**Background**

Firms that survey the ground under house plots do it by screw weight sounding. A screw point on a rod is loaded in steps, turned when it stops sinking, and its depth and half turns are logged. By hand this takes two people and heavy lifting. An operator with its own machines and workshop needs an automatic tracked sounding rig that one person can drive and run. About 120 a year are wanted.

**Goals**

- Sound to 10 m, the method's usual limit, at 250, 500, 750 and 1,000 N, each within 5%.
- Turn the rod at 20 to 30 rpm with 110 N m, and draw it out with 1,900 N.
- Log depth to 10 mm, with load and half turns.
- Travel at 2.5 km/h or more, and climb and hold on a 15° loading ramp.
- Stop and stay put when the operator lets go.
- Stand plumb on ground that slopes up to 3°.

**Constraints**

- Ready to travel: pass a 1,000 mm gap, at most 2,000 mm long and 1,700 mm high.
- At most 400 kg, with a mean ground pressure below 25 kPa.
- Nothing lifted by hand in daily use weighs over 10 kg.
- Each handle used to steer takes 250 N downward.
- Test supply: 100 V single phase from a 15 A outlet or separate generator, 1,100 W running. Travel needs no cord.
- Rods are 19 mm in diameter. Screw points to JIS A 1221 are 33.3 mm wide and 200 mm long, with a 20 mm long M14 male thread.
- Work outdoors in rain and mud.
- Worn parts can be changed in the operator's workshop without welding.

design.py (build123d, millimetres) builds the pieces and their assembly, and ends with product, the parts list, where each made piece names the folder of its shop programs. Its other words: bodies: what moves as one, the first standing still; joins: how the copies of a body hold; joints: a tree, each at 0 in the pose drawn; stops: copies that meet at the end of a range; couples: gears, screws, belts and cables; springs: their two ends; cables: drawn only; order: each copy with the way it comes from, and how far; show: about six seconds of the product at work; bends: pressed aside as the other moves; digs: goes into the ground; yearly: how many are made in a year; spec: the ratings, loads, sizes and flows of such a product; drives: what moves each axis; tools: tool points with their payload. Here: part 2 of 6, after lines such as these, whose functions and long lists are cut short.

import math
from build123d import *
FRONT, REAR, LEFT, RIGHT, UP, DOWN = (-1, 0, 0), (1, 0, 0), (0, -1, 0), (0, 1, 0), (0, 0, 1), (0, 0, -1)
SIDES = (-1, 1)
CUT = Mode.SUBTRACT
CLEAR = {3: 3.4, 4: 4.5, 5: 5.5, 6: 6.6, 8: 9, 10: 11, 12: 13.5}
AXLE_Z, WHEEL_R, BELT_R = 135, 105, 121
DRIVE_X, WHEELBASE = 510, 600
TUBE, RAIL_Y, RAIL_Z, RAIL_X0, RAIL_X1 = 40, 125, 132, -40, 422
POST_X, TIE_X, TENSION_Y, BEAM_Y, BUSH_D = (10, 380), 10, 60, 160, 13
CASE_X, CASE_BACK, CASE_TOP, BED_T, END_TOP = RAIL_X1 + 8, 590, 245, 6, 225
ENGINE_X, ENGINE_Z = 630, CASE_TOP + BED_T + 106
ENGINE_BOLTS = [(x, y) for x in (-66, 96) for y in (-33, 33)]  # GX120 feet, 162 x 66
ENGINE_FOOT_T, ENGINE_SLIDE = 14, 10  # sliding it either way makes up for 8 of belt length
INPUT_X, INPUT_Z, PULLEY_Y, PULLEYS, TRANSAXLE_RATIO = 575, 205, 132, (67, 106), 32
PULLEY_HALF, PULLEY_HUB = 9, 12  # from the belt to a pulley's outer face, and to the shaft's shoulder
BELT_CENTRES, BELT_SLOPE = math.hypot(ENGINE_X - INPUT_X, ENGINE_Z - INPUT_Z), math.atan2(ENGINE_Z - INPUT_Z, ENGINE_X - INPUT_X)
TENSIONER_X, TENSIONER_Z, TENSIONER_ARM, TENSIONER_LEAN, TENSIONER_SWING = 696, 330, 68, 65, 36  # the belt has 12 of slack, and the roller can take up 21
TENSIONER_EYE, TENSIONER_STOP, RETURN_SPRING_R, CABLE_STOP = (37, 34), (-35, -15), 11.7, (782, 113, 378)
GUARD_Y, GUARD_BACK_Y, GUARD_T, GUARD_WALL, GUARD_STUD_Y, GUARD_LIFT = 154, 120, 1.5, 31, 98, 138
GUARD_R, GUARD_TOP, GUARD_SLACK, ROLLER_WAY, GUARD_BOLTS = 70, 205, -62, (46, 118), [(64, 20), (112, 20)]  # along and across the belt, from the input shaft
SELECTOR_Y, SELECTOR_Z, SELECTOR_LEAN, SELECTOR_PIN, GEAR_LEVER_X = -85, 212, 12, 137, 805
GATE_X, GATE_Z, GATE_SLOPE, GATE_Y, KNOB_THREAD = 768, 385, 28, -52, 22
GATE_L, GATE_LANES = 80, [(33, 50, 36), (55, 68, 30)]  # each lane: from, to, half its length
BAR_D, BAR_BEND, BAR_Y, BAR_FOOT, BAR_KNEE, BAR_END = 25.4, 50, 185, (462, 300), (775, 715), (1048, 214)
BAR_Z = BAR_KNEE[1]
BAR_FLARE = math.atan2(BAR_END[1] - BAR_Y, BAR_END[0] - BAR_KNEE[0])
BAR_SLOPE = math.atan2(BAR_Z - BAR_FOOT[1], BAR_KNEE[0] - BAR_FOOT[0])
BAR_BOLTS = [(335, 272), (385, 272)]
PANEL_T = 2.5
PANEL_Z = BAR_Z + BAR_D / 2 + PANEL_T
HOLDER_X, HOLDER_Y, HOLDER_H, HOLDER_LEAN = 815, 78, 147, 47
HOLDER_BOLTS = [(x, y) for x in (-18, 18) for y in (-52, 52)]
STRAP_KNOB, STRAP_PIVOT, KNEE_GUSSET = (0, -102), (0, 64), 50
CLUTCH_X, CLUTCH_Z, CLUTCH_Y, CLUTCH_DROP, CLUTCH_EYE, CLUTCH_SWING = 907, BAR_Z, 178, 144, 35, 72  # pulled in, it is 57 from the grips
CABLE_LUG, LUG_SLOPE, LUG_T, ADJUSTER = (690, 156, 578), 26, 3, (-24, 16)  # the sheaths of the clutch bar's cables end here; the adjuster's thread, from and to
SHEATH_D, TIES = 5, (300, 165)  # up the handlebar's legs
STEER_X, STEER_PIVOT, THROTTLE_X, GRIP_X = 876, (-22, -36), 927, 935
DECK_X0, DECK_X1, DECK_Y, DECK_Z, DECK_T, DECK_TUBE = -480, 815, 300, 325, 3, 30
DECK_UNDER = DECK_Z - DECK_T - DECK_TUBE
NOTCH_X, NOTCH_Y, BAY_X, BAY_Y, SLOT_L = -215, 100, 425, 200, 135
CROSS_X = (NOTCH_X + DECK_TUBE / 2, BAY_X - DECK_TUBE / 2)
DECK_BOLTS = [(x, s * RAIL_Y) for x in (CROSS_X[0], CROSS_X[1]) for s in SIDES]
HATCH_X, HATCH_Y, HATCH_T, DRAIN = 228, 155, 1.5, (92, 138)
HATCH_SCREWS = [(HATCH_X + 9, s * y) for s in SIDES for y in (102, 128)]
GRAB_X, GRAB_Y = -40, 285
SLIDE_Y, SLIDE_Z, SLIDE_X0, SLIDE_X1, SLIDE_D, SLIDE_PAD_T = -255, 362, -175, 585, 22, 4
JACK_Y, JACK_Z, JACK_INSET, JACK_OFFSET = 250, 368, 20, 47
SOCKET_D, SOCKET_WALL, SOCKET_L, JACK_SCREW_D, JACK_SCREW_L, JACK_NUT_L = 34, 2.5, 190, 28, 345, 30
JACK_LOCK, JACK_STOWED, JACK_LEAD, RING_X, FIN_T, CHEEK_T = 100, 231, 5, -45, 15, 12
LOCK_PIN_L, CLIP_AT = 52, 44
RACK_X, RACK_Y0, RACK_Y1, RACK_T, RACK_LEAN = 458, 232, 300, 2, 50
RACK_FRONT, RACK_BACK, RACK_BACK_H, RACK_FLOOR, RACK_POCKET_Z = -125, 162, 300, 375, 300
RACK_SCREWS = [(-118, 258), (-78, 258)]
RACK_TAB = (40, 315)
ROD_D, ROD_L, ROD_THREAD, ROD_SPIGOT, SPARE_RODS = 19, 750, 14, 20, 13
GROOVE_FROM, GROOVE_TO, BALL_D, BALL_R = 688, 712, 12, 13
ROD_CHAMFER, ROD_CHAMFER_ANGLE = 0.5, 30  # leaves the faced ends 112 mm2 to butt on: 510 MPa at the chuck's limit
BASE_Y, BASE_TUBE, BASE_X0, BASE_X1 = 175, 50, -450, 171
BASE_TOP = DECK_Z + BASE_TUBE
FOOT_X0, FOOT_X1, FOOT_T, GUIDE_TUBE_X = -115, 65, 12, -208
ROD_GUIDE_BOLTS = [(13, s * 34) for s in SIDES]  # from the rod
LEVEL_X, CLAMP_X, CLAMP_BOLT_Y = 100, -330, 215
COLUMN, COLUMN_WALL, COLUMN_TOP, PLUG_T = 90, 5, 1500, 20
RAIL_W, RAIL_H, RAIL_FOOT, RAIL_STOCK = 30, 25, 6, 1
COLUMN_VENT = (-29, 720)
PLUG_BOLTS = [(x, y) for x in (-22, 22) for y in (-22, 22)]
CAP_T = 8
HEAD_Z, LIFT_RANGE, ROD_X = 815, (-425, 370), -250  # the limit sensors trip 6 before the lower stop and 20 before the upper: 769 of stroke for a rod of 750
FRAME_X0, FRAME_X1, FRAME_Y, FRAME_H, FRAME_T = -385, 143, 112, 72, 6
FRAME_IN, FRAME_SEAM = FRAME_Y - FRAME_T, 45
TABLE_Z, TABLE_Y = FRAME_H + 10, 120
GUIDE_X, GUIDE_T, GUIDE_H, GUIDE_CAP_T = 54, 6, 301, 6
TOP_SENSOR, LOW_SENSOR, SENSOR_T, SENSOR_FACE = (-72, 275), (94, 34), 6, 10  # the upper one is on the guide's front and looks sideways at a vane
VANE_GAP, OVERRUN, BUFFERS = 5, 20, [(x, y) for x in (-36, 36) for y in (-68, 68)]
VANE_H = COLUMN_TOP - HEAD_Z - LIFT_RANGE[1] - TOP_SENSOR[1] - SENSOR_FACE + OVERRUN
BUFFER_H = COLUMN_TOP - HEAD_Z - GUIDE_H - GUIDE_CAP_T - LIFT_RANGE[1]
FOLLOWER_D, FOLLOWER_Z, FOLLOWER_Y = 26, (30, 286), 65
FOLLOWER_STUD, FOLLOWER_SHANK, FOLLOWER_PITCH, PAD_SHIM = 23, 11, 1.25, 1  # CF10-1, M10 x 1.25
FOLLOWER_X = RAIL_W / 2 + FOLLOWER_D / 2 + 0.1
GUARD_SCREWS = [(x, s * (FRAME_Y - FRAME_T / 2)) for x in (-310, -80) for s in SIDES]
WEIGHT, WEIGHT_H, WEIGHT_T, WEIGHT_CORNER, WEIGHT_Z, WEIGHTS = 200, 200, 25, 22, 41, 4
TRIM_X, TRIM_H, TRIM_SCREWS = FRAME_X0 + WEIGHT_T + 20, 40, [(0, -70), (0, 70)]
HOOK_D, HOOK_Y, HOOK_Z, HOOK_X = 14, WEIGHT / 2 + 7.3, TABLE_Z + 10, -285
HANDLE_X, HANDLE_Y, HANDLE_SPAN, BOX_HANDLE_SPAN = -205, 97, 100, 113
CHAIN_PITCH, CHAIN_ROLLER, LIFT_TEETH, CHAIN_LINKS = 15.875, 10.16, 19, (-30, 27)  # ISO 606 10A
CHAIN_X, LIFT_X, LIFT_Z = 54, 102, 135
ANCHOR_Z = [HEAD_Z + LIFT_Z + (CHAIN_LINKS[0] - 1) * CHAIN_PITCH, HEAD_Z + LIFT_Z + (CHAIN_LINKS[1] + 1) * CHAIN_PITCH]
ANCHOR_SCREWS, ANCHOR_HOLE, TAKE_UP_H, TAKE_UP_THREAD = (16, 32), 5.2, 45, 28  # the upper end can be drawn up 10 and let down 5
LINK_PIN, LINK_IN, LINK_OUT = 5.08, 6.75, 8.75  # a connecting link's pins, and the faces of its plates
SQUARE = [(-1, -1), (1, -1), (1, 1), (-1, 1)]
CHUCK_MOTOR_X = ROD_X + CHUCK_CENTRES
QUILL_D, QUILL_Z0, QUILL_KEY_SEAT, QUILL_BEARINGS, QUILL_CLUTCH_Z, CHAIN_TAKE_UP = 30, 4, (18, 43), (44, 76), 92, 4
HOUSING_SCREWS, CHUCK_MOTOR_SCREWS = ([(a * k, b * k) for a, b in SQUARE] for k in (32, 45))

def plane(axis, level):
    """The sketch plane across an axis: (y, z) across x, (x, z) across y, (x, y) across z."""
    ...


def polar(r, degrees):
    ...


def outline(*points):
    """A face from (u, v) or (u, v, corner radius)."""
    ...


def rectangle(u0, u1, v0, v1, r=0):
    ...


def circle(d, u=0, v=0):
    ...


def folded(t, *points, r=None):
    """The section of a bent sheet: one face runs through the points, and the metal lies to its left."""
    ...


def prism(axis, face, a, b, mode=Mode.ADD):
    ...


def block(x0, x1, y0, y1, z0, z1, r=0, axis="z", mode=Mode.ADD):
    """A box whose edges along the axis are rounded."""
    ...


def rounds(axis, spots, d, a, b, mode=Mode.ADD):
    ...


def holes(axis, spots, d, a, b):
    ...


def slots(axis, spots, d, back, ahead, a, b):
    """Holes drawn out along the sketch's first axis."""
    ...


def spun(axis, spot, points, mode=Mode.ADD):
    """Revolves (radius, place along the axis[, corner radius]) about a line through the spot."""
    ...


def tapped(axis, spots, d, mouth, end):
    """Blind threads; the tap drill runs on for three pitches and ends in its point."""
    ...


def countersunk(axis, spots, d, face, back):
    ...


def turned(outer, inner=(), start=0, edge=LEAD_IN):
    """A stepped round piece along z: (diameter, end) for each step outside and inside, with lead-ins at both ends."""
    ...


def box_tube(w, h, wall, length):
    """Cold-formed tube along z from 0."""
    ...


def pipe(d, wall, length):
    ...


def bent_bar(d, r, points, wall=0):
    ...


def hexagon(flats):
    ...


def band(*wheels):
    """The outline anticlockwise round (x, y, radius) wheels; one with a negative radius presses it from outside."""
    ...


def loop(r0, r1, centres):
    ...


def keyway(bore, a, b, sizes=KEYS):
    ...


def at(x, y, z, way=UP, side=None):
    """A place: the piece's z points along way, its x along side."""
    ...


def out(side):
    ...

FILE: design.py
def make_pulley(d):
    r, half = d / 2, PULLEY_HALF
    with BuildPart() as p:
        spun("z", (0, 0), [(9, -PULLEY_HUB), (16, -PULLEY_HUB), (16, -half), (r + 3, -half), (r + 3, -6.5), (r - 8, -2.5), (r - 8, 2.5), (r + 3, 6.5), (r + 3, half), (9, half)])
        keyway(18, -PULLEY_HUB, half)
    return p.part


def on_belt(along, across=0):
    """across: toward the tight run."""
    return tuple(Vector(INPUT_X, INPUT_Z) + Vector(along, across).rotate(Axis.Z, math.degrees(BELT_SLOPE)))[:2]


GUARD_POSTS = [on_belt(*spot) for spot in GUARD_BOLTS]
AXLE_WAY = tuple(Vector(DRIVE_X - INPUT_X, AXLE_Z - INPUT_Z).rotate(Axis.Z, -math.degrees(BELT_SLOPE)))[:2]


def make_v_belt():
    """From the engine's pulley along x; its slack run is bowed in as far as the roller takes it once the belt has run in by 1%."""
    x, z = polar(TENSIONER_ARM, TENSIONER_LEAN - TENSIONER_SWING)
    roller = Vector(ENGINE_X - TENSIONER_X + x, TENSIONER_Z - z - ENGINE_Z).rotate(Axis.Z, math.degrees(BELT_SLOPE))
    with BuildPart() as p:
        for inward, mode in ((0, Mode.ADD), (8, CUT)):
            prism("z", band((0, 0, PULLEYS[0] / 2 + 3 - inward), (roller.X, roller.Y, -20 - inward), (BELT_CENTRES, 0, PULLEYS[1] / 2 + 3 - inward)), -3.6, 3.6, mode)
    return p.part


def make_belt_guard():
    """Is open below, so that it slides up the belt and out from behind the track."""
    t, inset, deep = GUARD_T, 2.5 * GUARD_T, GUARD_Y - GUARD_BACK_Y - 0.5
    with BuildPart() as p:  # its x runs from the input shaft toward the engine
        block(inset - GUARD_R, GUARD_TOP - inset, GUARD_SLACK + inset, GUARD_R - inset, 0, t)
        block(inset - GUARD_R, ROLLER_WAY[0], GUARD_SLACK - 2, 0, 0, t)
        prism("x", folded(t, (0, 0), (GUARD_R, 0), (GUARD_R, deep)), GUARD_R, GUARD_TOP - inset)
        prism("x", folded(t, (GUARD_SLACK, deep), (GUARD_SLACK, 0), (0, 0)), ROLLER_WAY[1], GUARD_TOP - inset)
        prism("y", folded(t, (0, 0), (GUARD_TOP, 0), (GUARD_TOP, deep)), GUARD_SLACK + inset, GUARD_R - inset)
        holes("z", [AXLE_WAY], 62, 0, t)
        holes("z", GUARD_BOLTS, CLEAR[8], 0, t)
    return p.part


def make_guard_back():
    """Stays on the carrier, and walls in the input pulley with room to lift the belt off."""
    t, inset, rim = GUARD_T, 2.5 * GUARD_T, GUARD_T - GUARD_WALL
    with BuildPart() as p:
        block(inset - GUARD_R, GUARD_TOP, GUARD_SLACK, GUARD_R - inset, 0, t)
        prism("x", folded(t, (GUARD_R, rim), (GUARD_R, t), (0, t)), inset - GUARD_R, GUARD_R - 2)
        prism("x", folded(t, (0, t), (-GUARD_R, t), (-GUARD_R, rim)), inset - GUARD_R, ROLLER_WAY[0])
        prism("y", folded(t, (0, t), (-GUARD_R, t), (-GUARD_R, rim)), inset - GUARD_R, 8)
        block(79, 119, -2 * GUARD_R, -14, 0, t, 8, mode=CUT)  # way for the roller's stud
        holes("z", [AXLE_WAY], 62, 0, t)
        holes("z", [(0, 0), (BELT_CENTRES, 0)], 26 + 2 * ENGINE_SLIDE, 0, t)
        holes("z", GUARD_BOLTS, CLEAR[8], 0, t)
    return p.part


def make_guard_spacer():
    """Clamps the guard's back on its stud, and takes the guard's bolt."""
    length = GUARD_Y - GUARD_T - GUARD_BACK_Y
    with BuildPart() as p:
        prism("z", hexagon(13), 0, length)
        holes("z", [(0, 0)], 8, 0, length)
    return p.part


def make_guard_collar():
    with BuildPart() as p:
        turned([(18, GUARD_BACK_Y - GUARD_T - 110)], [(CLEAR[8], GUARD_BACK_Y - GUARD_T - 110)])
    return p.part


def make_guard_post():
    foot = CASE_TOP + BED_T
    with BuildPart() as p:
        prism("y", outline((556, foot), (606, foot), (608, 330, 12), (584, 330, 12)), GUARD_STUD_Y, 110)
        holes("y", GUARD_POSTS, 8, GUARD_STUD_Y, 110)
    return p.part


def make_tensioner_post():
    foot = CASE_TOP + BED_T - TENSIONER_Z
    with BuildPart() as p:
        prism("y", outline((-20, foot), (20, foot), (14, 14, 12), (-14, 14, 12)), 0, 12)
        holes("y", [(0, 0)], 8, 0, 12)
        holes("y", [polar(-RETURN_SPRING_R, TENSIONER_LEAN)], 2.5, 0, 12)
        holes("y", [tuple(Vector(*TENSIONER_STOP).rotate(Axis.Z, TENSIONER_LEAN))[:2]], 6, 0, 12)
    return p.part


def make_tensioner_arm():
    with BuildPart() as p:
        prism("z", outline((-TENSIONER_ARM - 12, -12, 11), (12, -12, 11), (50, 33, 7), (37, 46, 7), (-6, 12, 8), (-TENSIONER_ARM - 12, 12, 11)), 0, 5)
        holes("z", [(0, 0)], 16.2, 0, 5)
        holes("z", [(-TENSIONER_ARM, 0)], 8, 0, 5)
        holes("z", [(-RETURN_SPRING_R, 0)], 2.5, 0, 5)
        holes("z", [TENSIONER_EYE], 6, 0, 5)
    return p.part


def make_tensioner_hub():
    with BuildPart() as p:
        turned([(16, 5), (20, 15.2)], [(10, 15.2)])
    return p.part


def make_return_spring():
    with BuildPart() as p:
        pipe(2 * RETURN_SPRING_R + 1.6, 1.6, 9.6)
        rounds("z", [(-RETURN_SPRING_R, 0)], 1.5, -5, 14.6)
    return p.part


def make_shoulder_screw(length):
    with BuildPart() as p:
        turned([(8, -length), (9.95, 0), (16, 7)], start=-length - 11)
        prism("z", hexagon(5), 3, 7, CUT)
    return p.part


def make_tension_roller():
    with BuildPart() as p:  # runs 3.5 clear of the guard's back
        turned([(8, 0), (14, 8), (40, 25)], start=-5)
        prism("z", hexagon(6), 20, 25, CUT)
    return p.part


# Engine, measured from its crankshaft

def make_engine():
    with BuildPart() as p:
        block(-72, 98, -62, 72, -94, 78, 22, "y")
        for x, y in ENGINE_BOLTS:  # room for the nuts
            block(x - 24, x + 24, y - 34, y + 42, ENGINE_FOOT_T - 106, -56, 8, mode=CUT)
        block(-82, 112, -48, 48, -106, ENGINE_FOOT_T - 106, 8)
        rounds("y", [(0, 0)], 70, 60, 95)
        with Locations(Rot(0, 25, 0)):
            with Locations(*[(-76 - 9 * k, 8, 0) for k in range(9)]):
                Box(3, 104, 92)
            with Locations((-118, 8, 0)):
                Box(124, 78, 66)
        block(60, 122, -20, 40, -20, 118, 6)
        block(-165, -111, -110, 50, 60, 118, 10)
        block(-115, -62, -18, 50, 60, 118, 6)
        holes("y", [(0, 0)], 24.1, 50, 95)
        holes("y", [(0, 0)], 40.2, 19.8, 50)
        holes("z", ENGINE_BOLTS, CLEAR[8], -106, -88)
    return p.part


def make_fan_cover():
    with BuildPart() as p:
        prism("y", outline((-108, 20, 30), (-70, -92, 75), (100, -92, 70), (124, 60, 30), (105, 116, 20), (-40, 116, 40), (-92, 90, 20)), -112, -62)
        fillet(p.faces().sort_by(Axis.Y)[0].edges(), 9)
        spun("y", (0, 0), [(0, -142), (62, -142, 8), (82, -122), (86, -112), (0, -112)])
        add([Rot(0, 12 * k, 0) * Solid.make_box(34, 14, 5, Plane((42, -143, -2.5))) for k in range(30)], mode=CUT)
        rounds("y", [(100, 70)], 30, -124, -110)  # stop switch
        for r in (89, 95, 101):  # louvres
            prism("y", (circle(2 * r + 3) - circle(2 * r)) & outline((0, 0), polar(130, 92), polar(130, 124)), -112, -109, CUT)
        for spot in (polar(97, 133), (94, 94)):  # flange bolts
            rounds("y", [spot], 13, -113.5, -110)
            prism("y", Pos(*spot) * hexagon(8), -118, -113.5)
    return p.part


def make_starter_grip():
    with BuildPart() as p:
        with Locations(at(80, -124, 54, RIGHT, (0.6, 0, -0.8))):
            Box(66, 20, 24)
        fillet(p.edges(), 6)
    return p.part


def make_fuel_tank():
    with BuildPart() as p:
        block(-32, 128, -128, 108, 118, 218, 32)
        fillet(p.faces().sort_by(Axis.Z)[-1].edges(), 26)
        fillet(p.faces().sort_by(Axis.Z)[0].edges(), 14)
        block(-36, 132, -132, 112, 146, 150, 36)
        spun("z", (48, -15), [(0, 218), (26, 218), (26, 224), (36, 224), (36, 238, 5), (0, 240)])
    return p.part


def make_air_cleaner():
    with BuildPart() as p:
        block(-182, -76, -152, -64, 135, 205, 16)
        fillet(p.faces().sort_by(Axis.Z)[-1].edges(), 10)
        block(-185, -73, -155, -61, 135, 147, 18)
        block(-178, -110, -148, -70, 118, 135, 10)
        block(-178, -112, -146, -110, 40, 118, 8)
        rounds("y", [(-135, 70)], 30, -156, -140)
        spun("z", (-129, -108), [(0, 205), (22, 205), (20, 209), (5, 210), (4, 220), (0, 220)])
        block(-141, -117, -109.5, -106.5, 212, 224, 4, "y")
    return p.part


def make_muffler():
    guard_bolts = [(-106, 14), (-140, 48)]
    with BuildPart() as p:
        block(-180, -60, -18, 72, 118, 205, 14)
        fillet(p.faces().sort_by(Axis.Z)[-1].edges(), 10)
        for k in range(8):
            block(-65, -59, -3 + 8 * k, 1 + 8 * k, 182, 196, mode=CUT)
        for k in range(10):
            block(-164 + 9.5 * k, -160 + 9.5 * k, -19, -13, 182, 196, mode=CUT)
        for x, y in ((-96, 30), (-86, -4), (-77, -4)):  # pressed grooves
            block(x - 2, x + 2, y, 58, 203.5, 206, 1.9, mode=CUT)
        for spot in guard_bolts:
            spun("z", spot, [(0, 200), (7, 200), (11, 205), (0, 205)], CUT)
            prism("z", Pos(*spot) * hexagon(8), 200, 204)
    return p.part


def make_gear_gate():
    top, (dx, dz) = GATE_Z - CASE_TOP - BED_T, polar(GATE_L, -GATE_SLOPE)
    gate = rectangle(GATE_LANES[0][0], GATE_LANES[1][1], -8, 8) + [rectangle(a, b, -half, half, 5) for a, b, half in GATE_LANES]  # the lever moves in the first lane only
    with BuildPart() as p:
        prism("y", folded(3, (0, 0), (0, top), (dx, top + dz)), -55, 55)
        extrude(Pos(0, 0, top) * Rot(0, GATE_SLOPE, 0) * Pos(0, 0, -1) * gate, amount=5, dir=(math.sin(math.radians(GATE_SLOPE)), 0, math.cos(math.radians(GATE_SLOPE))), mode=CUT)
    return p.part


GEAR_LEVER = [(DRIVE_X + 124 - GEAR_LEVER_X, 0, 0), (0, 0, 0), (0, 0, 180), (16, 0, 220)]


def make_gear_lever():
    with BuildPart() as p:
        bent_bar(10, 18, GEAR_LEVER)
        holes("y", [(DRIVE_X + SELECTOR_PIN - GEAR_LEVER_X, 0)], 4, -6, 6)
    return p.part


def make_gear_knob():
    with BuildPart() as p:
        spun("z", (0, 0), [(5.5, -24), (7.5, -24), (11, -2), (19, 8, 14), (14, 27, 14), (0, 28), (0, 1), (5, 1), (5, -18), (5.5, -18)])
    return p.part


# Handlebar

HANDLEBAR = [(*BAR_END[:1], -BAR_END[1], BAR_Z), (BAR_KNEE[0], -BAR_Y, BAR_Z), (BAR_FOOT[0], -BAR_Y, BAR_FOOT[1]),
             (BAR_FOOT[0], BAR_Y, BAR_FOOT[1]), (BAR_KNEE[0], BAR_Y, BAR_Z), (*BAR_END, BAR_Z)]


def on_bar(x, side):
    """A place on a grip's tube: x runs toward its end."""
    return Pos(x, side * (BAR_Y + (x - BAR_KNEE[0]) * math.tan(BAR_FLARE)), BAR_Z) * Rot(0, 0, side * math.degrees(BAR_FLARE))


def make_handlebar():
    with BuildPart() as p:
        bent_bar(BAR_D, BAR_BEND, HANDLEBAR, 2)
        holes("y", [(CLUTCH_X, CLUTCH_Z)], CLEAR[6], -230, 230)
    return p.part


def make_bar_foot():
    (x, z), (x0, z0) = BAR_FOOT, BAR_BOLTS[0]
    with BuildPart() as p:
        prism("y", outline((x0 - 16, z0 - 16, 6), (x + 22, z0 - 12, 12), (x + 22, z), (x - 22, z), (x - 32, z0 + 16, 6), (x0 - 16, z0 + 16, 6)), 0, 6)
        holes("y", [BAR_FOOT], BAR_D + 0.2, 0, 6)
        holes("y", BAR_BOLTS, CLEAR[8], 0, 6)
    return p.part


def on_knee(side):
    """In the plane of the handlebar's upper bend: x runs toward the grip, y into the bend."""
    end, knee, foot = (Vector(*point) for point in HANDLEBAR[::-side][:3])
    return at(*knee, (end - knee).cross(foot - knee), end - knee)


def make_knee_gusset():
    end, knee, foot = (Vector(*point) for point in HANDLEBAR[:3])
    angle = (end - knee).get_angle(foot - knee)
    corner = Vector(BAR_D / 2 / math.tan(math.radians(angle / 2)), BAR_D / 2)
    grip, leg = (corner + Vector(*polar(KNEE_GUSSET, a)) for a in (0, angle))
    with BuildPart() as p:
        prism("z", outline((corner.X, corner.Y, BAR_BEND - BAR_D / 2 + 1), (grip.X, grip.Y), (grip.X, grip.Y + 6), tuple(leg + Vector(*polar(6, angle - 90)))[:2], (leg.X, leg.Y)), -1.5, 1.5)
    return p.part


def on_leg(along, side):
    """So far up one of the handlebar's legs: z runs up it, x outward."""
    ux, uz = math.cos(BAR_SLOPE), math.sin(BAR_SLOPE)
    return at(BAR_FOOT[0] + along * ux, side * BAR_Y, BAR_FOOT[1] + along * uz, (ux, 0, uz), out(side))


def on_lug(side):
    """z runs along the bare wire toward the clutch bar, x inward."""
    (x, y, z), (ux, uz) = CABLE_LUG, polar(1, LUG_SLOPE)
    return at(x, side * y, z, (ux, 0, uz), out(-side))


def make_cable_lug():
    """Holds a sheath against the clutch bar's pull."""
    tube = CABLE_LUG[1] - BAR_Y + BAR_D / 2
    with BuildPart() as p:
        prism("y", folded(LUG_T, (10, 0), (tube, 0), (tube, -40)), -12, 12)
        holes("z", [(0, 0)], CLEAR[6], -LUG_T, 0)
    return p.part


def make_cable_adjuster():
    head = ADJUSTER[0] - 12
    with BuildPart() as p:
        turned([(6, ADJUSTER[1])], start=head)
        prism("z", hexagon(10), head, ADJUSTER[0])
        holes("z", [(0, 0)], 2.5, head, ADJUSTER[1])
        holes("z", [(0, 0)], SHEATH_D + 0.2, head, head + 9)  # seat for the sheath
    return p.part


def make_cable_tie():
    """Round a leg and the steering cable beside it."""
    tube, sheath = BAR_D / 2, SHEATH_D / 2
    with BuildPart() as p:
        prism("z", loop(tube + 1.2, sheath + 1.2, tube + sheath), -2.4, 2.4)
        block(-4, 2, tube - 1, tube + 6, -4, 4, 1)
        prism("z", loop(tube, sheath, tube + sheath), -4, 4, CUT)
    return p.part


def make_bar_panel():
    knee, z = BAR_KNEE[0] - BAR_D / 2 * math.tan(BAR_SLOPE / 2), PANEL_Z - PANEL_T
    with BuildPart() as p:
        prism("y", folded(PANEL_T, (knee - 45 * math.cos(BAR_SLOPE), z - 45 * math.sin(BAR_SLOPE)), (knee, z), (857, z), r=14), -BAR_Y - 4, BAR_Y + 4)
        prism("y", folded(PANEL_T, (840, z), (868, z), (868, z - 26), r=8), 20 - BAR_Y, BAR_Y - 20)  # stiffening rim
        holes("z", [(HOLDER_X + x, y) for x, y in HOLDER_BOLTS], CLEAR[6], z, PANEL_Z)
    return p.part


def make_holder_base():
    with BuildPart() as p:
        block(-31, 31, -HOLDER_Y - 14, HOLDER_Y + 14, 0, 4, 4)
        holes("z", HOLDER_BOLTS, CLEAR[6], 0, 4)
    return p.part


def make_holder_upright():
    with BuildPart() as p:
        prism("y", outline((-18, 0), (18, 0), (18 - HOLDER_LEAN, HOLDER_H), (-18 - HOLDER_LEAN, HOLDER_H)), -3, 3)
    return p.part


def make_holder_tube():
    with BuildPart() as p:
        pipe(25, 2, 2 * HOLDER_Y - 6)
        holes("x", [(0, HOLDER_Y - 3)], 4, -15, 0)  # vent
    return p.part


def make_holder_bar():
    with BuildPart() as p:
        prism("x", folded(4, (-135, 36), (-135, 0), (HOLDER_Y + 8, 0)), -18, 18)
        fillet(p.edges().filter_by(Axis.Y).group_by(Axis.Z)[-1], 8)
        holes("z", [STRAP_KNOB, STRAP_PIVOT], CLEAR[6], 0, 4)
    return p.part


def make_holder_strap():
    with BuildPart() as p:
        block(-15, 15, STRAP_KNOB[1] - 14, HOLDER_Y + 8, 0, 3, 4)
        holes("z", [STRAP_KNOB, STRAP_PIVOT], CLEAR[6], 0, 3)
    return p.part


def make_strap_knob():
    with BuildPart() as p:
        turned([(6, 0), (13, 16), (28, 22)], start=-16)
    return p.part


def make_clutch_bush():
    with BuildPart() as p:
        turned([(16, 0), (9.9, 8)], [(CLEAR[6], 8)], start=-2, edge=0.3)
    return p.part


def make_clutch_arm():
    with BuildPart() as p:
        prism("y", outline((-12, 12, 11), (-12, -CLUTCH_DROP - 12, 11), (12, -CLUTCH_DROP - 12, 11), (12, 12, 11)), -2, 2)
        holes("y", [(0, 0)], 10.2, -2, 2)
        holes("y", [(0, -CLUTCH_EYE)], 5, -2, 2)
    return p.part


def make_clutch_tube():
    with BuildPart() as p:
        pipe(16, 1.5, 2 * CLUTCH_Y)
        holes("x", [(0, CLUTCH_Y)], 4, -10, 0)  # vent
    return p.part


def make_grip():
    with BuildPart() as p:
        spun("x", (0, 0), [(BAR_D / 2 - 0.4, 0), (19, 0), (19, 5), (16, 7), (16.5, 60), (16, 108), (18.5, 111), (18.5, 119, 3), (0, 119), (0, 115), (BAR_D / 2 - 0.4, 115)])
    return p.part


def make_lever_bracket():
    with BuildPart() as p:
        rounds("x", [(0, 0)], BAR_D + 7, -9, 9)
        prism("y", outline((-9, -10), (-34, -22, 6), (-66, -34, 4), (-66, -50, 4), (-8, -50, 8), (9, -10)), -9, 9)
        block(-9, 9, -5, 5, 0, BAR_D / 2 + 11, 2, "y")  # the clamp's ears and their bolts
        for x in (-4.5, 4.5):
            prism("y", Pos(x, BAR_D / 2 + 7) * hexagon(6.5), -8, 8)
        holes("x", [(0, 0)], BAR_D, -70, 20)
        block(-42, 20, -5.2, 5.2, -55, -22, mode=CUT)
        rounds("y", [STEER_PIVOT], 6, -11, 11)
    return p.part


def make_steering_lever():
    """Measured from its pivot."""
    with BuildPart() as p:
        prism("y", outline((-10, 9, 7), (-10, -22, 6), (30, -20, 30), (85, -30, 90), (156, -82, 4), (164, -73, 4), (88, -16, 100), (30, -3, 30)), -5, 5)
        holes("y", [(0, 0)], 6.1, -5, 5)
    return p.part


def make_throttle():
    with BuildPart() as p:
        rounds("x", [(0, 0)], BAR_D + 5.5, -7, 7)
        rounds("z", [(-18, 0)], 40, 14, 32)
        prism("z", outline((-18, -7), (42, 8, 3), (40, 18, 3), (-18, 7)), 32, 39)
        holes("x", [(0, 0)], BAR_D, -50, 20)
    return p.part


# Deck

def make_deck_plate():
    edge, slot = DECK_Y - 3, (BAY_Y + DECK_TUBE, DECK_Y - DECK_TUBE)
    with BuildPart() as p:
        prism("y", folded(DECK_T, (DECK_X1, DECK_UNDER), (DECK_X1, DECK_Z), (DECK_X0, DECK_Z), (DECK_X0, DECK_UNDER)), -edge, edge)
        block(DECK_X0 - 9, NOTCH_X, -NOTCH_Y, NOTCH_Y, 0, DECK_Z, 3, mode=CUT)
        block(BAY_X, DECK_X1 + 9, -BAY_Y, BAY_Y, 0, DECK_Z, 3, mode=CUT)
        for s in SIDES:
            block(DECK_X0 - 9, DECK_X0 + SLOT_L, s * slot[0], s * slot[1], 0, DECK_Z, 3, mode=CUT)
            block(DECK_X1 - SLOT_L, DECK_X1 + 9, s * slot[0], s * slot[1], 0, DECK_Z, 3, mode=CUT)
        block(GRAB_X - 100, GRAB_X + 95, 215, slot[1] - 2, 0, DECK_Z, 5, mode=CUT)
        holes("z", DECK_BOLTS + [(CLAMP_X, s * CLAMP_BOLT_Y) for s in SIDES], CLEAR[8], 0, DECK_Z)
        holes("z", [(RACK_X + x, y) for x, y in RACK_SCREWS], CLEAR[8], 0, DECK_Z)
        block(HATCH_X + 25, CROSS_X[1] - 25, -90, 90, 0, DECK_Z, 10, mode=CUT)  # way to the transaxle's bolts
        holes("z", HATCH_SCREWS, CLEAR[4], 0, DECK_Z)
        slots("z", [(DRAIN[0], s * DRAIN[1]) for s in SIDES], 10, -8, 8, 0, DECK_Z)
    return p.part


def make_deck_hatch():
    with BuildPart() as p:
        block(HATCH_X, BAY_X, -HATCH_Y, HATCH_Y, 0, HATCH_T, 4)
        holes("z", HATCH_SCREWS, CLEAR[4], 0, HATCH_T)
        holes("z", DECK_BOLTS[2:], CLEAR[8], 0, HATCH_T)
    return p.part


def make_side_tube():
    with BuildPart() as p:
        box_tube(DECK_TUBE, DECK_TUBE, 2.5, DECK_X1 - DECK_X0 - 4 * DECK_T)
    return p.part


def make_cross_tube():
    half = DECK_Y - DECK_TUBE
    with BuildPart() as p:
        box_tube(DECK_TUBE, DECK_TUBE, 2, 2 * half)
        holes("x", [(0, half + s * RAIL_Y) for s in SIDES], BUSH_D, -DECK_TUBE, DECK_TUBE)
    return p.part


def make_deck_bush():
    with BuildPart() as p:
        pipe(BUSH_D, 2, DECK_TUBE)
    return p.part


def make_bay_tube():
    with BuildPart() as p:
        box_tube(DECK_TUBE, DECK_TUBE, 2, DECK_X1 - 2 * DECK_T - BAY_X)
    return p.part


def make_notch_tube():
    with BuildPart() as p:
        box_tube(DECK_TUBE, DECK_TUBE, 2, NOTCH_X - DECK_X0 - 2 * DECK_T)
    return p.part


def make_clamp_tube():
    with BuildPart() as p:
        box_tube(DECK_TUBE, DECK_TUBE, 2, NOTCH_X - DECK_X0 - 2 * DECK_T)
        holes("x", [(0, NOTCH_X - CLAMP_X)], BUSH_D, -DECK_TUBE, DECK_TUBE)
    return p.part


def make_tie_down_lug():
    with BuildPart() as p:
        prism("y", outline((-53, 0, 2), (53, 0, 2), (53, 140, 52), (-53, 140, 52)), -3, 3)
        holes("y", [(0, 86)], 38, -3, 3)
    return p.part


GRAB_RAIL = [(-120, 0, 0), (-120, 0, 48), (120, 0, 48), (120, 0, 0)]


def make_grab_rail():
    with BuildPart() as p:
        bent_bar(10, 18, GRAB_RAIL)
    return p.part


def make_slide_bracket():
    with BuildPart() as p:
        prism("y", folded(6, (0, 72), (0, SLIDE_PAD_T), (52, SLIDE_PAD_T)), -22, 22)
        fillet(p.edges().filter_by(Axis.X).group_by(Axis.Z)[-1], 8)
        holes("x", [(0, SLIDE_Z - DECK_Z)], CLEAR[8], 0, 6)
    return p.part


def make_bracket_pad():
    with BuildPart() as p:
        block(2, 66, -28, 28, 0, SLIDE_PAD_T, 2)
    return p.part


def make_slide_bar():
    length = SLIDE_X1 - SLIDE_X0
    with BuildPart() as p:
        rounds("z", [(0, 0)], SLIDE_D, 0, length)
        tapped("z", [(0, 0)], 8, 0, 18)
        tapped("z", [(0, 0)], 8, length, length - 18)
    return p.part


def make_base_stop():
    with BuildPart() as p:
        prism("y", folded(4, (0, BASE_TUBE), (0, 0), (36, 0)), -BASE_TUBE / 2, BASE_TUBE / 2)
    return p.part


def make_base_clamp():
    """Measured from the middle of the base tube, on the deck."""
    half = BASE_TUBE / 2 + 0.5
    with BuildPart() as p:
        prism("x", folded(4, (-16, BASE_TUBE), (half, BASE_TUBE), (half, 0), (58, 0)), -17, 17)
        holes("z", [(0, 0), (0, CLAMP_BOLT_Y - BASE_Y)], CLEAR[8], 0, BASE_TUBE + 4)
    return p.part


def make_eye_bolt():
    with BuildPart() as p:
        turned([(8, 0), (20, 6)], start=-13)
        with Locations(at(0, 0, 20, RIGHT)):
            Torus(14, 4)
    return p.part


# Jacks, measured from the pivot, with x outward and the jack down

def jack_pivot(end, side):
    return Pos(DECK_X1 - JACK_INSET if end > 0 else DECK_X0 + JACK_INSET, side * JACK_Y, JACK_Z) * Rot(0, 0, 0 if end > 0 else 180)


def jack_place(end, side, is_folded):
    return jack_pivot(end, side) * Rot(0, -90 * is_folded, 0)


def make_cheek():
    low, stop = -JACK_LOCK - 14, JACK_OFFSET - math.sqrt(SOCKET_D ** 2 / 4 - (FIN_T / 2 + 0.5) ** 2) - 0.1
    with BuildPart() as p:
        prism("y", outline((-62, -70, 4), (-18, -76, 6), (-18, low, 10), (stop, low, 4), (stop, -45, 3), (17, -30, 6), (17, 17, 16), (-20, 17, 10), (-34, -12, 8), (-62, -12, 4)), 0, CHEEK_T)
        holes("y", [(0, 0)], 12.5, 0, CHEEK_T)
        holes("y", [(0, -JACK_LOCK)], 10.5, 0, CHEEK_T)
    return p.part

def make_jack_fin():
    edge, low = JACK_OFFSET - SOCKET_D / 2, -JACK_LOCK - 14
    with BuildPart() as p:
        prism("y", outline((-15, low, 10), (edge, low), (edge, 0), (26, 31.9, 3), (10, 31.9, 3), (-15, 8, 14)), -FIN_T / 2, FIN_T / 2)
        holes("y", [(0, 0)], 12.3, -FIN_T, FIN_T)
        holes("y", [(0, -JACK_LOCK)], 10.5, -FIN_T, FIN_T)
    return p.part


def make_jack_socket():
    with BuildPart() as p:
        pipe(SOCKET_D, SOCKET_WALL, SOCKET_L)
    return p.part


def make_ring_post():
    with BuildPart() as p:
        block(-13, 13, -FIN_T / 2 - 0.5, FIN_T / 2 + 0.5, -40, JACK_OFFSET - SOCKET_D / 2)
    return p.part


def make_stow_ring():
    with BuildPart() as p:
        pipe(SOCKET_D, SOCKET_WALL, 30)
        holes("x", [(0, 15)], CLEAR[8], 0, SOCKET_D)
    return p.part


def make_jack_screw():
    r = JACK_SCREW_D / 2
    grooves = [q for z in range(JACK_SCREW_L - 110, JACK_SCREW_L - 4, JACK_LEAD) for q in ((r, z), (r - 2, z + 1.5), (r, z + 3))]
    with BuildPart() as p:
        spun("z", (0, 0), [(0, 0), (r, 0), *grooves, (r, JACK_SCREW_L - 1), (r - 1, JACK_SCREW_L), (0, JACK_SCREW_L)])
        block(-55, 55, -55, 55, -6, 0, 10)
        holes("z", [(a * 40, b * 40) for a, b in SQUARE], 11, -6, 0)
    return p.part


def make_jack_nut():
    with BuildPart() as p:
        turned([(42, JACK_NUT_L)], edge=3)
        rounds("y", [(0, JACK_NUT_L / 2)], 15, -85, 85)
        holes("z", [(0, 0)], JACK_SCREW_D, 0, JACK_NUT_L)
    return p.part


def make_lock_pin():
    with BuildPart() as p:
        turned([(9.9, 0), (15, 8)], start=-LOCK_PIN_L, edge=1)
        holes("x", [(0, 4), (0, -CLIP_AT)], 3, -8, 8)
    return p.part


def make_pin_clip():
    """Its straight leg lies along x, through the pin."""
    with BuildPart() as p:
        bent_bar(2, 3, [(12, 0, 0), (-30, 0, 0), (-30, 11, 0), (-19, 11, 0), (-7, 2.2, 0), (0, 6.8, 0), (7, 2.2, 0), (14, 7.5, 0)])
    return p.part


# Rod rack, measured from the foot of its divider

def rack(along, across):
    """A point so far up the rods, and so far behind the divider."""
    (c, s) = polar(1, RACK_LEAN)
    return across * s - along * c, along * s + across * c


def on_rack(along, across, y):
    """z runs up the rods, x across them."""
    (x, z), (ux, uz), (vx, vz) = rack(along, across), rack(1, 0), rack(0, 1)
    return at(RACK_X + x, y, DECK_Z + z, (ux, 0, uz), (vx, 0, vz))


RACK_SHELL = [rack(325, RACK_FRONT), (RACK_FRONT / math.sin(math.radians(RACK_LEAN)), 0), (0, 0), rack(0, RACK_FLOOR), (rack(0, RACK_FLOOR)[0], RACK_POCKET_Z)]
RACK_MOUTHS = [(rack(515, -RACK_T), rack(310, RACK_BACK - 25)), (RACK_SHELL[0], rack(338, -RACK_T))]
RACK_WIDTH = RACK_Y1 - RACK_Y0 - 2 * RACK_T


def make_rack_side():
    valley = rack(80, RACK_BACK + RACK_T)
    with BuildPart() as p:
        prism("y", outline(*RACK_SHELL[:4], (*RACK_SHELL[4], 3), (valley[0] + 14, RACK_POCKET_Z, 6), (*valley, 2), rack(RACK_BACK_H, RACK_BACK + RACK_T), *RACK_MOUTHS[0][::-1], RACK_MOUTHS[1][1]), 0, RACK_T)
        prism("y", outline(*(rack(RACK_TAB[a > 0] + a / 2, 1.5 * b) for a, b in SQUARE)), 0, RACK_T, CUT)  # slot for the divider's tab
    return p.part


def make_rack_shell():
    with BuildPart() as p:
        prism("y", folded(RACK_T, *RACK_SHELL), 0, RACK_WIDTH)
        holes("z", [(x, y - RACK_Y0 - RACK_T) for x, y in RACK_SCREWS], CLEAR[8], -1, RACK_T + 1)
    return p.part


def make_rack_foot():
    """Ties both sides to the screws."""
    with BuildPart() as p:
        block(-140, -56, RACK_Y0 + RACK_T, RACK_Y1 - RACK_T, 0, 8, 2)
        holes("z", RACK_SCREWS, 8, 0, 8)
    return p.part


def make_rack_divider():
    with BuildPart() as p:
        block(-RACK_T, 0, 0, RACK_WIDTH, RACK_T + 3, 505)
        block(-RACK_T, 0, -RACK_T / 2, RACK_WIDTH + RACK_T / 2, *RACK_TAB)
    return p.part


def make_rack_back():
    with BuildPart() as p:
        block(0, RACK_T, 0, RACK_WIDTH, RACK_T, RACK_BACK_H)
    return p.part


def make_edge_trim(length):
    with BuildPart() as p:
        block(0, length, -4, 4, -11, 3, 2.5, "x")
        block(0, length, -RACK_T / 2, RACK_T / 2, -12, 0, mode=CUT)
    return p.part


def on_mouth(mouth, y, skip):
    (x0, z0), (x1, z1) = mouth
    return Pos(RACK_X + x0, y, DECK_Z + z0) * Rot(0, -math.degrees(math.atan2(z1 - z0, x1 - x0)), 0) * Pos(skip, 0, 0)


def make_rod():
    """M14 at both ends, and three hardened grooves for the chuck's balls."""
    r, end = ROD_D / 2, ROD_D / 2 - ROD_CHAMFER * math.tan(math.radians(ROD_CHAMFER_ANGLE))
    with BuildPart() as p:
        spun("z", (0, 0), [(0, 0), (end, 0), (r, ROD_CHAMFER), (r, ROD_L - ROD_CHAMFER), (end, ROD_L), (0, ROD_L)])
        tapped("z", [(0, 0)], ROD_THREAD, 0, ROD_SPIGOT + 4)
        tapped("z", [(0, 0)], ROD_THREAD, ROD_L, ROD_L - ROD_SPIGOT - 4)
        r = BALL_D / 2
        for k in range(3):
            spun("z", polar(BALL_R, 120 * k), [(0, GROOVE_FROM - r), (r, GROOVE_FROM - r, r), (r, GROOVE_TO + r, r), (0, GROOVE_TO + r)], CUT)
    return p.part


def make_screw_point():
    # JIS A 1221: 200 long, 33.3 across its corners, one right-hand twist
    stations = [(0, 9), (-20, 14), (-40, 16.65), (-60, 16.2), (-80, 15), (-100, 13.4), (-120, 11.4), (-140, 9), (-160, 6.4), (-180, 3.6), (-200, 0.8)]
    steps = [(z0 + (z1 - z0) * k / 2, r0 + (r1 - r0) * k / 2) for (z0, r0), (z1, r1) in zip(stations, stations[1:]) for k in (0, 1)] + stations[-1:]
    with BuildPart() as p:
        add(Solid.make_loft([plane("z", z) * outline(*(polar(r, 90 * k + z * 1.8) for k in range(4))).outer_wire() for z, r in steps]))
        turned([(ROD_D + 1, 0), (ROD_THREAD, ROD_SPIGOT)], start=-4)
    return p.part


def make_hammer_cap():
    with BuildPart() as p:
        turned([(38, 25), (27, 58)], edge=1.5)
        tapped("z", [(0, 0)], ROD_THREAD, 0, ROD_SPIGOT + 4)
    return p.part


# Base and column

def make_base_tube():
    with BuildPart() as p:
        box_tube(BASE_TUBE, BASE_TUBE, 3.2, BASE_X1 - BASE_X0)
        holes("x", [(0, CLAMP_X - BASE_X0)], 16, -BASE_TUBE, BASE_TUBE)
        holes("x", [(0, LEVEL_X - BASE_X0)], 14, -BASE_TUBE, BASE_TUBE)
    return p.part


def make_eye_boss():
    with BuildPart() as p:  # gives the eye bolt its full thread
        rounds("z", [(0, 0)], 16, 0, BASE_TUBE)
        tapped("z", [(0, 0)], 8, BASE_TUBE, BASE_TUBE - 14)
    return p.part


def make_base_tie():
    with BuildPart() as p:
        box_tube(30, 30, 2, 2 * BASE_Y - BASE_TUBE)
        holes("x", [(0, BASE_Y - BASE_TUBE / 2)], 5, -30, 0)  # vent
    return p.part


def make_foot_plate():
    half = BASE_Y - BASE_TUBE / 2
    with BuildPart() as p:
        block(FOOT_X0, FOOT_X1, -half, half, -FOOT_T, 0)
        holes("z", PLUG_BOLTS, CLEAR[12], -FOOT_T, 0)
    return p.part


def make_rod_guide():
    """Measured from the rod."""
    back = GUIDE_TUBE_X - 15 - ROD_X
    with BuildPart() as p:
        prism("z", outline((back, -55), (back, 55), (-18, 32, 5), (-18, 17.5, 2), (17.5, 17.5, 17), (17.5, -17.5, 17), (-18, -17.5, 2), (-18, -32, 5)), 0, 6)
        holes("z", ROD_GUIDE_BOLTS, CLEAR[8], 0, 6)
    return p.part


def make_rod_guide_lug():
    """Carries the rod guide on its cross tube; measured from the bolt."""
    with BuildPart() as p:
        block(-11, GUIDE_TUBE_X - 15 - ROD_X - ROD_GUIDE_BOLTS[0][0], -10, 10, -14, 0)
        holes("z", [(0, 0)], 8, -14, 0)
    return p.part


def make_column():
    with BuildPart() as p:
        box_tube(COLUMN, COLUMN, COLUMN_WALL, COLUMN_TOP - BASE_TOP)
        holes("x", [(0, ANCHOR_Z[0] - d - BASE_TOP) for d in ANCHOR_SCREWS], 5, 0, COLUMN)
        holes("x", [(COLUMN_VENT[0], COLUMN_VENT[1] - BASE_TOP)], 8, 0, COLUMN)  # vent
    return p.part


def make_column_rail():
    """Its three running faces are milled after it is welded to the column."""
    length = COLUMN_TOP - BASE_TOP - 4
    with BuildPart() as p:
        block(-RAIL_W / 2 - RAIL_STOCK, RAIL_W / 2 + RAIL_STOCK, 0, RAIL_FOOT, 0, length)
        block(-RAIL_W / 2, RAIL_W / 2, RAIL_FOOT, RAIL_H, 0, length)
    return p.part


def make_chain_strip():
    with BuildPart() as p:  # backs the chain, so that it can't give way to the sprocket
        block(COLUMN / 2, COLUMN / 2 + 1.5, -11, 11, ANCHOR_Z[0] + 12, ANCHOR_Z[1] - 30)
    return p.part


def make_head_stop():
    """Measured from the column's face."""
    with BuildPart() as p:  # the head lands on its top, and its step lies under the lower limit sensor's face
        prism("y", outline((0, 0), (0, -40), (20, -40, 3), (44, -20, 3), (44, -BUFFER_H), (20, -BUFFER_H, 1), (20, 0)), -10, 10)
    return p.part


def make_buffer():
    with BuildPart() as p:
        turned([(6, 0), (25, BUFFER_H)], start=-6)
    return p.part


def make_limit_vane():
    """Hangs from the column's cap; the upper limit sensor passes beside it."""
    with BuildPart() as p:
        block(-3, 0, -9, 9, -VANE_H, 0)
    return p.part


def make_column_plug():
    half = COLUMN / 2 - COLUMN_WALL - 0.05
    with BuildPart() as p:
        block(-half, half, -half, half, 0, PLUG_T, 6)
        holes("z", PLUG_BOLTS, 12, 0, PLUG_T)
    return p.part


def make_column_cap():
    with BuildPart() as p:
        block(-90, 90, -85, 85, 0, CAP_T, 12)
        holes("z", PLUG_BOLTS, CLEAR[12], 0, CAP_T)
        holes("z", [(CHAIN_X, 0)], CLEAR[8], 0, CAP_T)
        holes("z", BUFFERS, 6, 0, CAP_T)
    return p.part


def make_chain_anchor():
    """Measured from the chain's end pin; x points away from the column."""
    seat = COLUMN / 2 - CHAIN_X
    with BuildPart() as p:
        prism("y", outline((seat, -7, 2), (-seat, -7, 6), (-seat, 8, 3), (2, 8, 2), (2, 42, 2), (seat, 42, 2)), -6, 6)
        holes("y", [(0, 0)], ANCHOR_HOLE, -6, 6)
        holes("x", [(0, z) for z in ANCHOR_SCREWS], CLEAR[5], seat, -seat)
    return p.part


def make_chain_take_up():
    """The chain's upper end hangs on it; it slides on the column's face, drawn by a bolt through the cap."""
    seat = COLUMN / 2 - CHAIN_X
    with BuildPart() as p:
        prism("y", outline((seat, -7, 2), (-seat, -7, 6), (-seat, TAKE_UP_H, 2), (seat, TAKE_UP_H, 2)), -6, 6)
        holes("y", [(0, 0)], ANCHOR_HOLE, -6, 6)
        tapped("z", [(0, 0)], 8, TAKE_UP_H, TAKE_UP_H - TAKE_UP_THREAD)
    return p.part


LINK_PINS = [(0, s * CHAIN_PITCH / 2) for s in SIDES]


def link_outline(r):
    return Pos(*LINK_PINS[0]) * Rot(0, 0, 90) * loop(r, r, CHAIN_PITCH)


def make_chain_pin():
    """A connecting link's two pins, riveted in their plate and grooved for its clip; measured from the link's middle."""
    r, head, end = LINK_PIN / 2, -LINK_OUT - 0.85, LINK_OUT + 1.85
    with BuildPart() as p:
        prism("y", link_outline(6.5), -LINK_OUT, -LINK_IN)
        for spot in LINK_PINS:
            spun("y", spot, [(0, head), (r + 0.2, head), (r + 0.2, -LINK_OUT), (r, -LINK_OUT), (r, LINK_OUT), (2, LINK_OUT), (2, LINK_OUT + 0.7), (r, LINK_OUT + 0.7), (r, end - 0.5), (r - 0.5, end), (0, end)])
    return p.part


def make_link_plate():
    with BuildPart() as p:
        prism("y", link_outline(6.5), LINK_IN, LINK_OUT)
        holes("y", LINK_PINS, LINK_PIN + 0.02, LINK_IN, LINK_OUT)
    return p.part


def make_link_clip():
    with BuildPart() as p:
        prism("y", link_outline(5.5), LINK_OUT, LINK_OUT + 0.6)
        holes("y", LINK_PINS, 4, LINK_OUT, LINK_OUT + 1)
        block(-1.6, 1.6, LINK_OUT, LINK_OUT + 1, -CHAIN_PITCH, CHAIN_PITCH / 2, mode=CUT)
    return p.part


def make_lift_chain():
    """Measured from the roller that is level with the sprocket. It ends in inner links."""
    first, last = CHAIN_LINKS
    edge = [(7.2, first * CHAIN_PITCH - 7, 6), *((7.2 - 1.8 * (k % 2), k * CHAIN_PITCH / 2) for k in range(2 * first + 1, 2 * last)), (7.2, last * CHAIN_PITCH + 7, 6)]
    with BuildPart() as p:
        for s in SIDES:
            prism("y", outline(*edge, *((-q[0], *q[1:]) for q in edge[::-1])), s * 4.75, s * LINK_IN)
            extrude([plane("y", s * LINK_IN) * rectangle(-5, 5, k * CHAIN_PITCH - 6, (k + 1) * CHAIN_PITCH + 6, 4.9) for k in range(first + 1, last, 2)], amount=LINK_OUT - LINK_IN, dir=out(s))
        rounds("y", [(0, k * CHAIN_PITCH) for k in range(first, last + 1)], CHAIN_ROLLER, -5, 5)
        holes("y", [(0, k * CHAIN_PITCH) for k in CHAIN_LINKS], LINK_PIN + 0.04, -LINK_IN, LINK_IN)
    return p.part


# Head frame

def make_frame_side():
    with BuildPart() as p:
        block(FRAME_X0, FRAME_SEAM, -FRAME_T / 2, FRAME_T / 2, 0, FRAME_H)
        holes("y", [(s * FOLLOWER_X, FOLLOWER_Z[0]) for s in SIDES], 18, -FRAME_T, FRAME_T)
        tapped("z", {(x, 0) for x, _ in GUARD_SCREWS}, 3, 0, 8)
    return p.part


def make_frame_back():
    with BuildPart() as p:  # butt-welded to the sides, as the brake has no room for the whole frame
        prism("z", folded(FRAME_T, (FRAME_SEAM, -FRAME_Y), (FRAME_X1, -FRAME_Y), (FRAME_X1, FRAME_Y), (FRAME_SEAM, FRAME_Y), r=7.5), 0, FRAME_H)
        block(FRAME_X1 - FRAME_T, FRAME_X1, -44, 44, 17, 43, 6, "x", CUT)
    return p.part


def weight_outline(*middle):
    """The right half's chamfered corners round the points between them, and the same mirrored."""
    half, low, high = WEIGHT / 2, WEIGHT_Z - WEIGHT_H / 2, WEIGHT_Z + WEIGHT_H / 2
    right = [(half - WEIGHT_CORNER, low, 16), (half, low + WEIGHT_CORNER, 16), *middle, (half, high - WEIGHT_CORNER, 16), (half - WEIGHT_CORNER, high, 16)]
    return outline(*right, *((-q[0], *q[1:]) for q in right[::-1]))


def make_nose():
    with BuildPart() as p:
        prism("x", weight_outline((WEIGHT / 2, -8), (FRAME_IN, 0), (FRAME_IN, FRAME_H), (WEIGHT / 2, FRAME_H + 8)), 0, WEIGHT_T)
    return p.part


def make_chuck_table():
    with BuildPart() as p:
        block(FRAME_X0 + WEIGHT_T, -GUIDE_X, -TABLE_Y, TABLE_Y, FRAME_H, TABLE_Z, 10)
        holes("z", [(ROD_X, 0)], 66.4, FRAME_H, TABLE_Z)
        slots("z", [(CHUCK_MOTOR_X, 0)], 66.4, 0, CHAIN_TAKE_UP, FRAME_H, TABLE_Z)  # the motor slides back to take up its chain
        holes("z", [(ROD_X + x, y) for x, y in HOUSING_SCREWS], 6, FRAME_H, TABLE_Z)
        slots("z", about(CHUCK_MOTOR_X, 0, CHUCK_MOTOR_SCREWS), CLEAR[8], 0, CHAIN_TAKE_UP, FRAME_H, TABLE_Z)
        holes("z", [(HANDLE_X + a * HANDLE_SPAN / 2, b * HANDLE_Y) for a, b in SQUARE], CLEAR[6], FRAME_H, TABLE_Z)
        holes("z", [(ROD_X, -76)], 5, FRAME_H, TABLE_Z)
        countersunk("z", about(TRIM_X, 0, TRIM_SCREWS), 8, TABLE_Z, FRAME_H)
        holes("z", [(HANDLE_X + 20, -74)], 10, FRAME_H, TABLE_Z)  # way for the turn sensor's lead
    return p.part


def make_guide():
    with BuildPart() as p:
        prism("z", folded(GUIDE_T, (GUIDE_X, 50), (GUIDE_X, FRAME_IN), (-GUIDE_X, FRAME_IN), (-GUIDE_X, 50), r=10), 0, GUIDE_H)
        holes("y", [(s * FOLLOWER_X, z) for s in SIDES for z in FOLLOWER_Z], 11.5, FRAME_IN - GUIDE_T, FRAME_IN)  # each roller is set to its rail with a feeler, then clamped
        holes("y", [(0, z) for z in FOLLOWER_Z], 6, FRAME_IN - GUIDE_T, FRAME_IN)
        holes("x", [(-TOP_SENSOR[0], TOP_SENSOR[1])], 4, GUIDE_X - GUIDE_T, GUIDE_X)
    return p.part


def make_guide_cap():
    c, rail = COLUMN / 2 + 3, COLUMN / 2 + RAIL_H + 3
    edge = [(-GUIDE_X - 8, 62, 6), (-GUIDE_X - 2, 76), (-GUIDE_X - 2, FRAME_IN, 8), (GUIDE_X + 2, FRAME_IN, 8), (GUIDE_X + 2, 76), (76, 40, 6)]
    window = [(-c, c, 3), (-18, c), (-18, rail, 3), (18, rail, 3), (18, c), (c, c, 3), (c, 14), (66, 14, 3)]
    with BuildPart() as p:
        for points, mode in ((edge, Mode.ADD), (window, CUT)):
            prism("z", outline(*points, *((q[0], -q[1], *q[2:]) for q in points[::-1])), 0, GUIDE_CAP_T, mode)
    return p.part


def make_follower_boss():
    """Reamed for the follower's shank, and tapped M10 x 1.25 behind it."""
    length = FRAME_IN - GUIDE_T - FOLLOWER_Y
    with BuildPart() as p:
        turned([(24, length)])
        holes("z", [(0, 0)], 10, 0, length)
    return p.part


def make_cam_follower():
    with BuildPart() as p:
        turned([(FOLLOWER_D, -1), (21, 0), (9.99, FOLLOWER_SHANK), (10, FOLLOWER_STUD)], start=-13)
        prism("z", hexagon(5), -13, -9, CUT)
    return p.part


def make_rail_pad():
    length = FRAME_IN - GUIDE_T - PAD_SHIM - COLUMN / 2 - RAIL_H - 0.3  # keeps the head centred between the rails; its shim is peeled to suit
    with BuildPart() as p:
        turned([(26, length)], [(CLEAR[6], 14.5 - PAD_SHIM), (11, length)])
    return p.part


def make_chain_guard():
    """Shuts the chuck's chain in, from below and from behind."""
    front, back = FRAME_X0 + WEIGHT_T + 0.5, -60
    with BuildPart() as p:
        block(front, back - 6, -FRAME_Y, FRAME_Y, -1.5, 0, 2)
        prism("y", folded(1.5, (back - 20, -1.5), (back, -1.5), (back, FRAME_H - 1)), 1 - FRAME_IN, FRAME_IN - 1)
        holes("z", [(ROD_X, 0)], 30, -1.5, 0)
        holes("z", GUARD_SCREWS, CLEAR[3], -1.5, 0)
    return p.part


def make_hook_block():
    with BuildPart() as p:
        block(-15, 15, -10, 10, 0, 28)
        holes("x", [(0, HOOK_Z - TABLE_Z)], HOOK_D + 0.5, -15, 15)
        holes("z", [(0, 0)], 6, HOOK_Z - TABLE_Z, 28)
    return p.part


HOOK = [(15, 0, 0), *((FRAME_X0 - WEIGHTS * WEIGHT_T - 14 - HOOK_X, 0, z) for z in (0, 51))]  # its upright tip keeps the weights on in travel


def make_hook():
    with BuildPart() as p:
        bent_bar(HOOK_D, 22, HOOK)
    return p.part


def make_weight():
    with BuildPart() as p:
        prism("x", weight_outline(), -WEIGHT_T / 2, WEIGHT_T / 2)
    return p.part


def make_trim_weight():
    with BuildPart() as p:  # brings the head to 1 kN
        block(-20, 20, -TRIM_H, 0, 1 - FRAME_IN, FRAME_IN - 1)
        tapped("y", TRIM_SCREWS, 8, 0, -18)
    return p.part


WEIGHT_HANDLE = [(0, y, z) for y, z in ((0, HOOK_Z + HOOK_D / 2 + 4), (44, HOOK_Z + HOOK_D / 2 + 4), (44, -16), (0, -16))]


def make_weight_handle():
    with BuildPart() as p:
        bent_bar(8, 14, WEIGHT_HANDLE)
    return p.part


def make_corner_lug():
    with BuildPart() as p:
        prism("x", outline((-15, 0), (-15, -28, 10), (15, -28, 10), (15, 0)), 0, 6)
        holes("x", [(0, -15)], 8, 0, 6)
    return p.part


def make_side_pad():
    with BuildPart() as p:
        prism("y", outline((52, FRAME_H), (52, FRAME_H - 20, 8), (94, FRAME_H - 20, 8), (94, FRAME_H)), -FRAME_Y - 3, -FRAME_Y)
    return p.part


def make_chuck_guard():
    with BuildPart() as p:
        prism("x", folded(2, (-58, TABLE_Z), (-58, 130), (-74, 130)), -18, 48)
    return p.part


# Lift unit

def about(x, z, spots):
    return [(x + u, z + v) for u, v in spots]
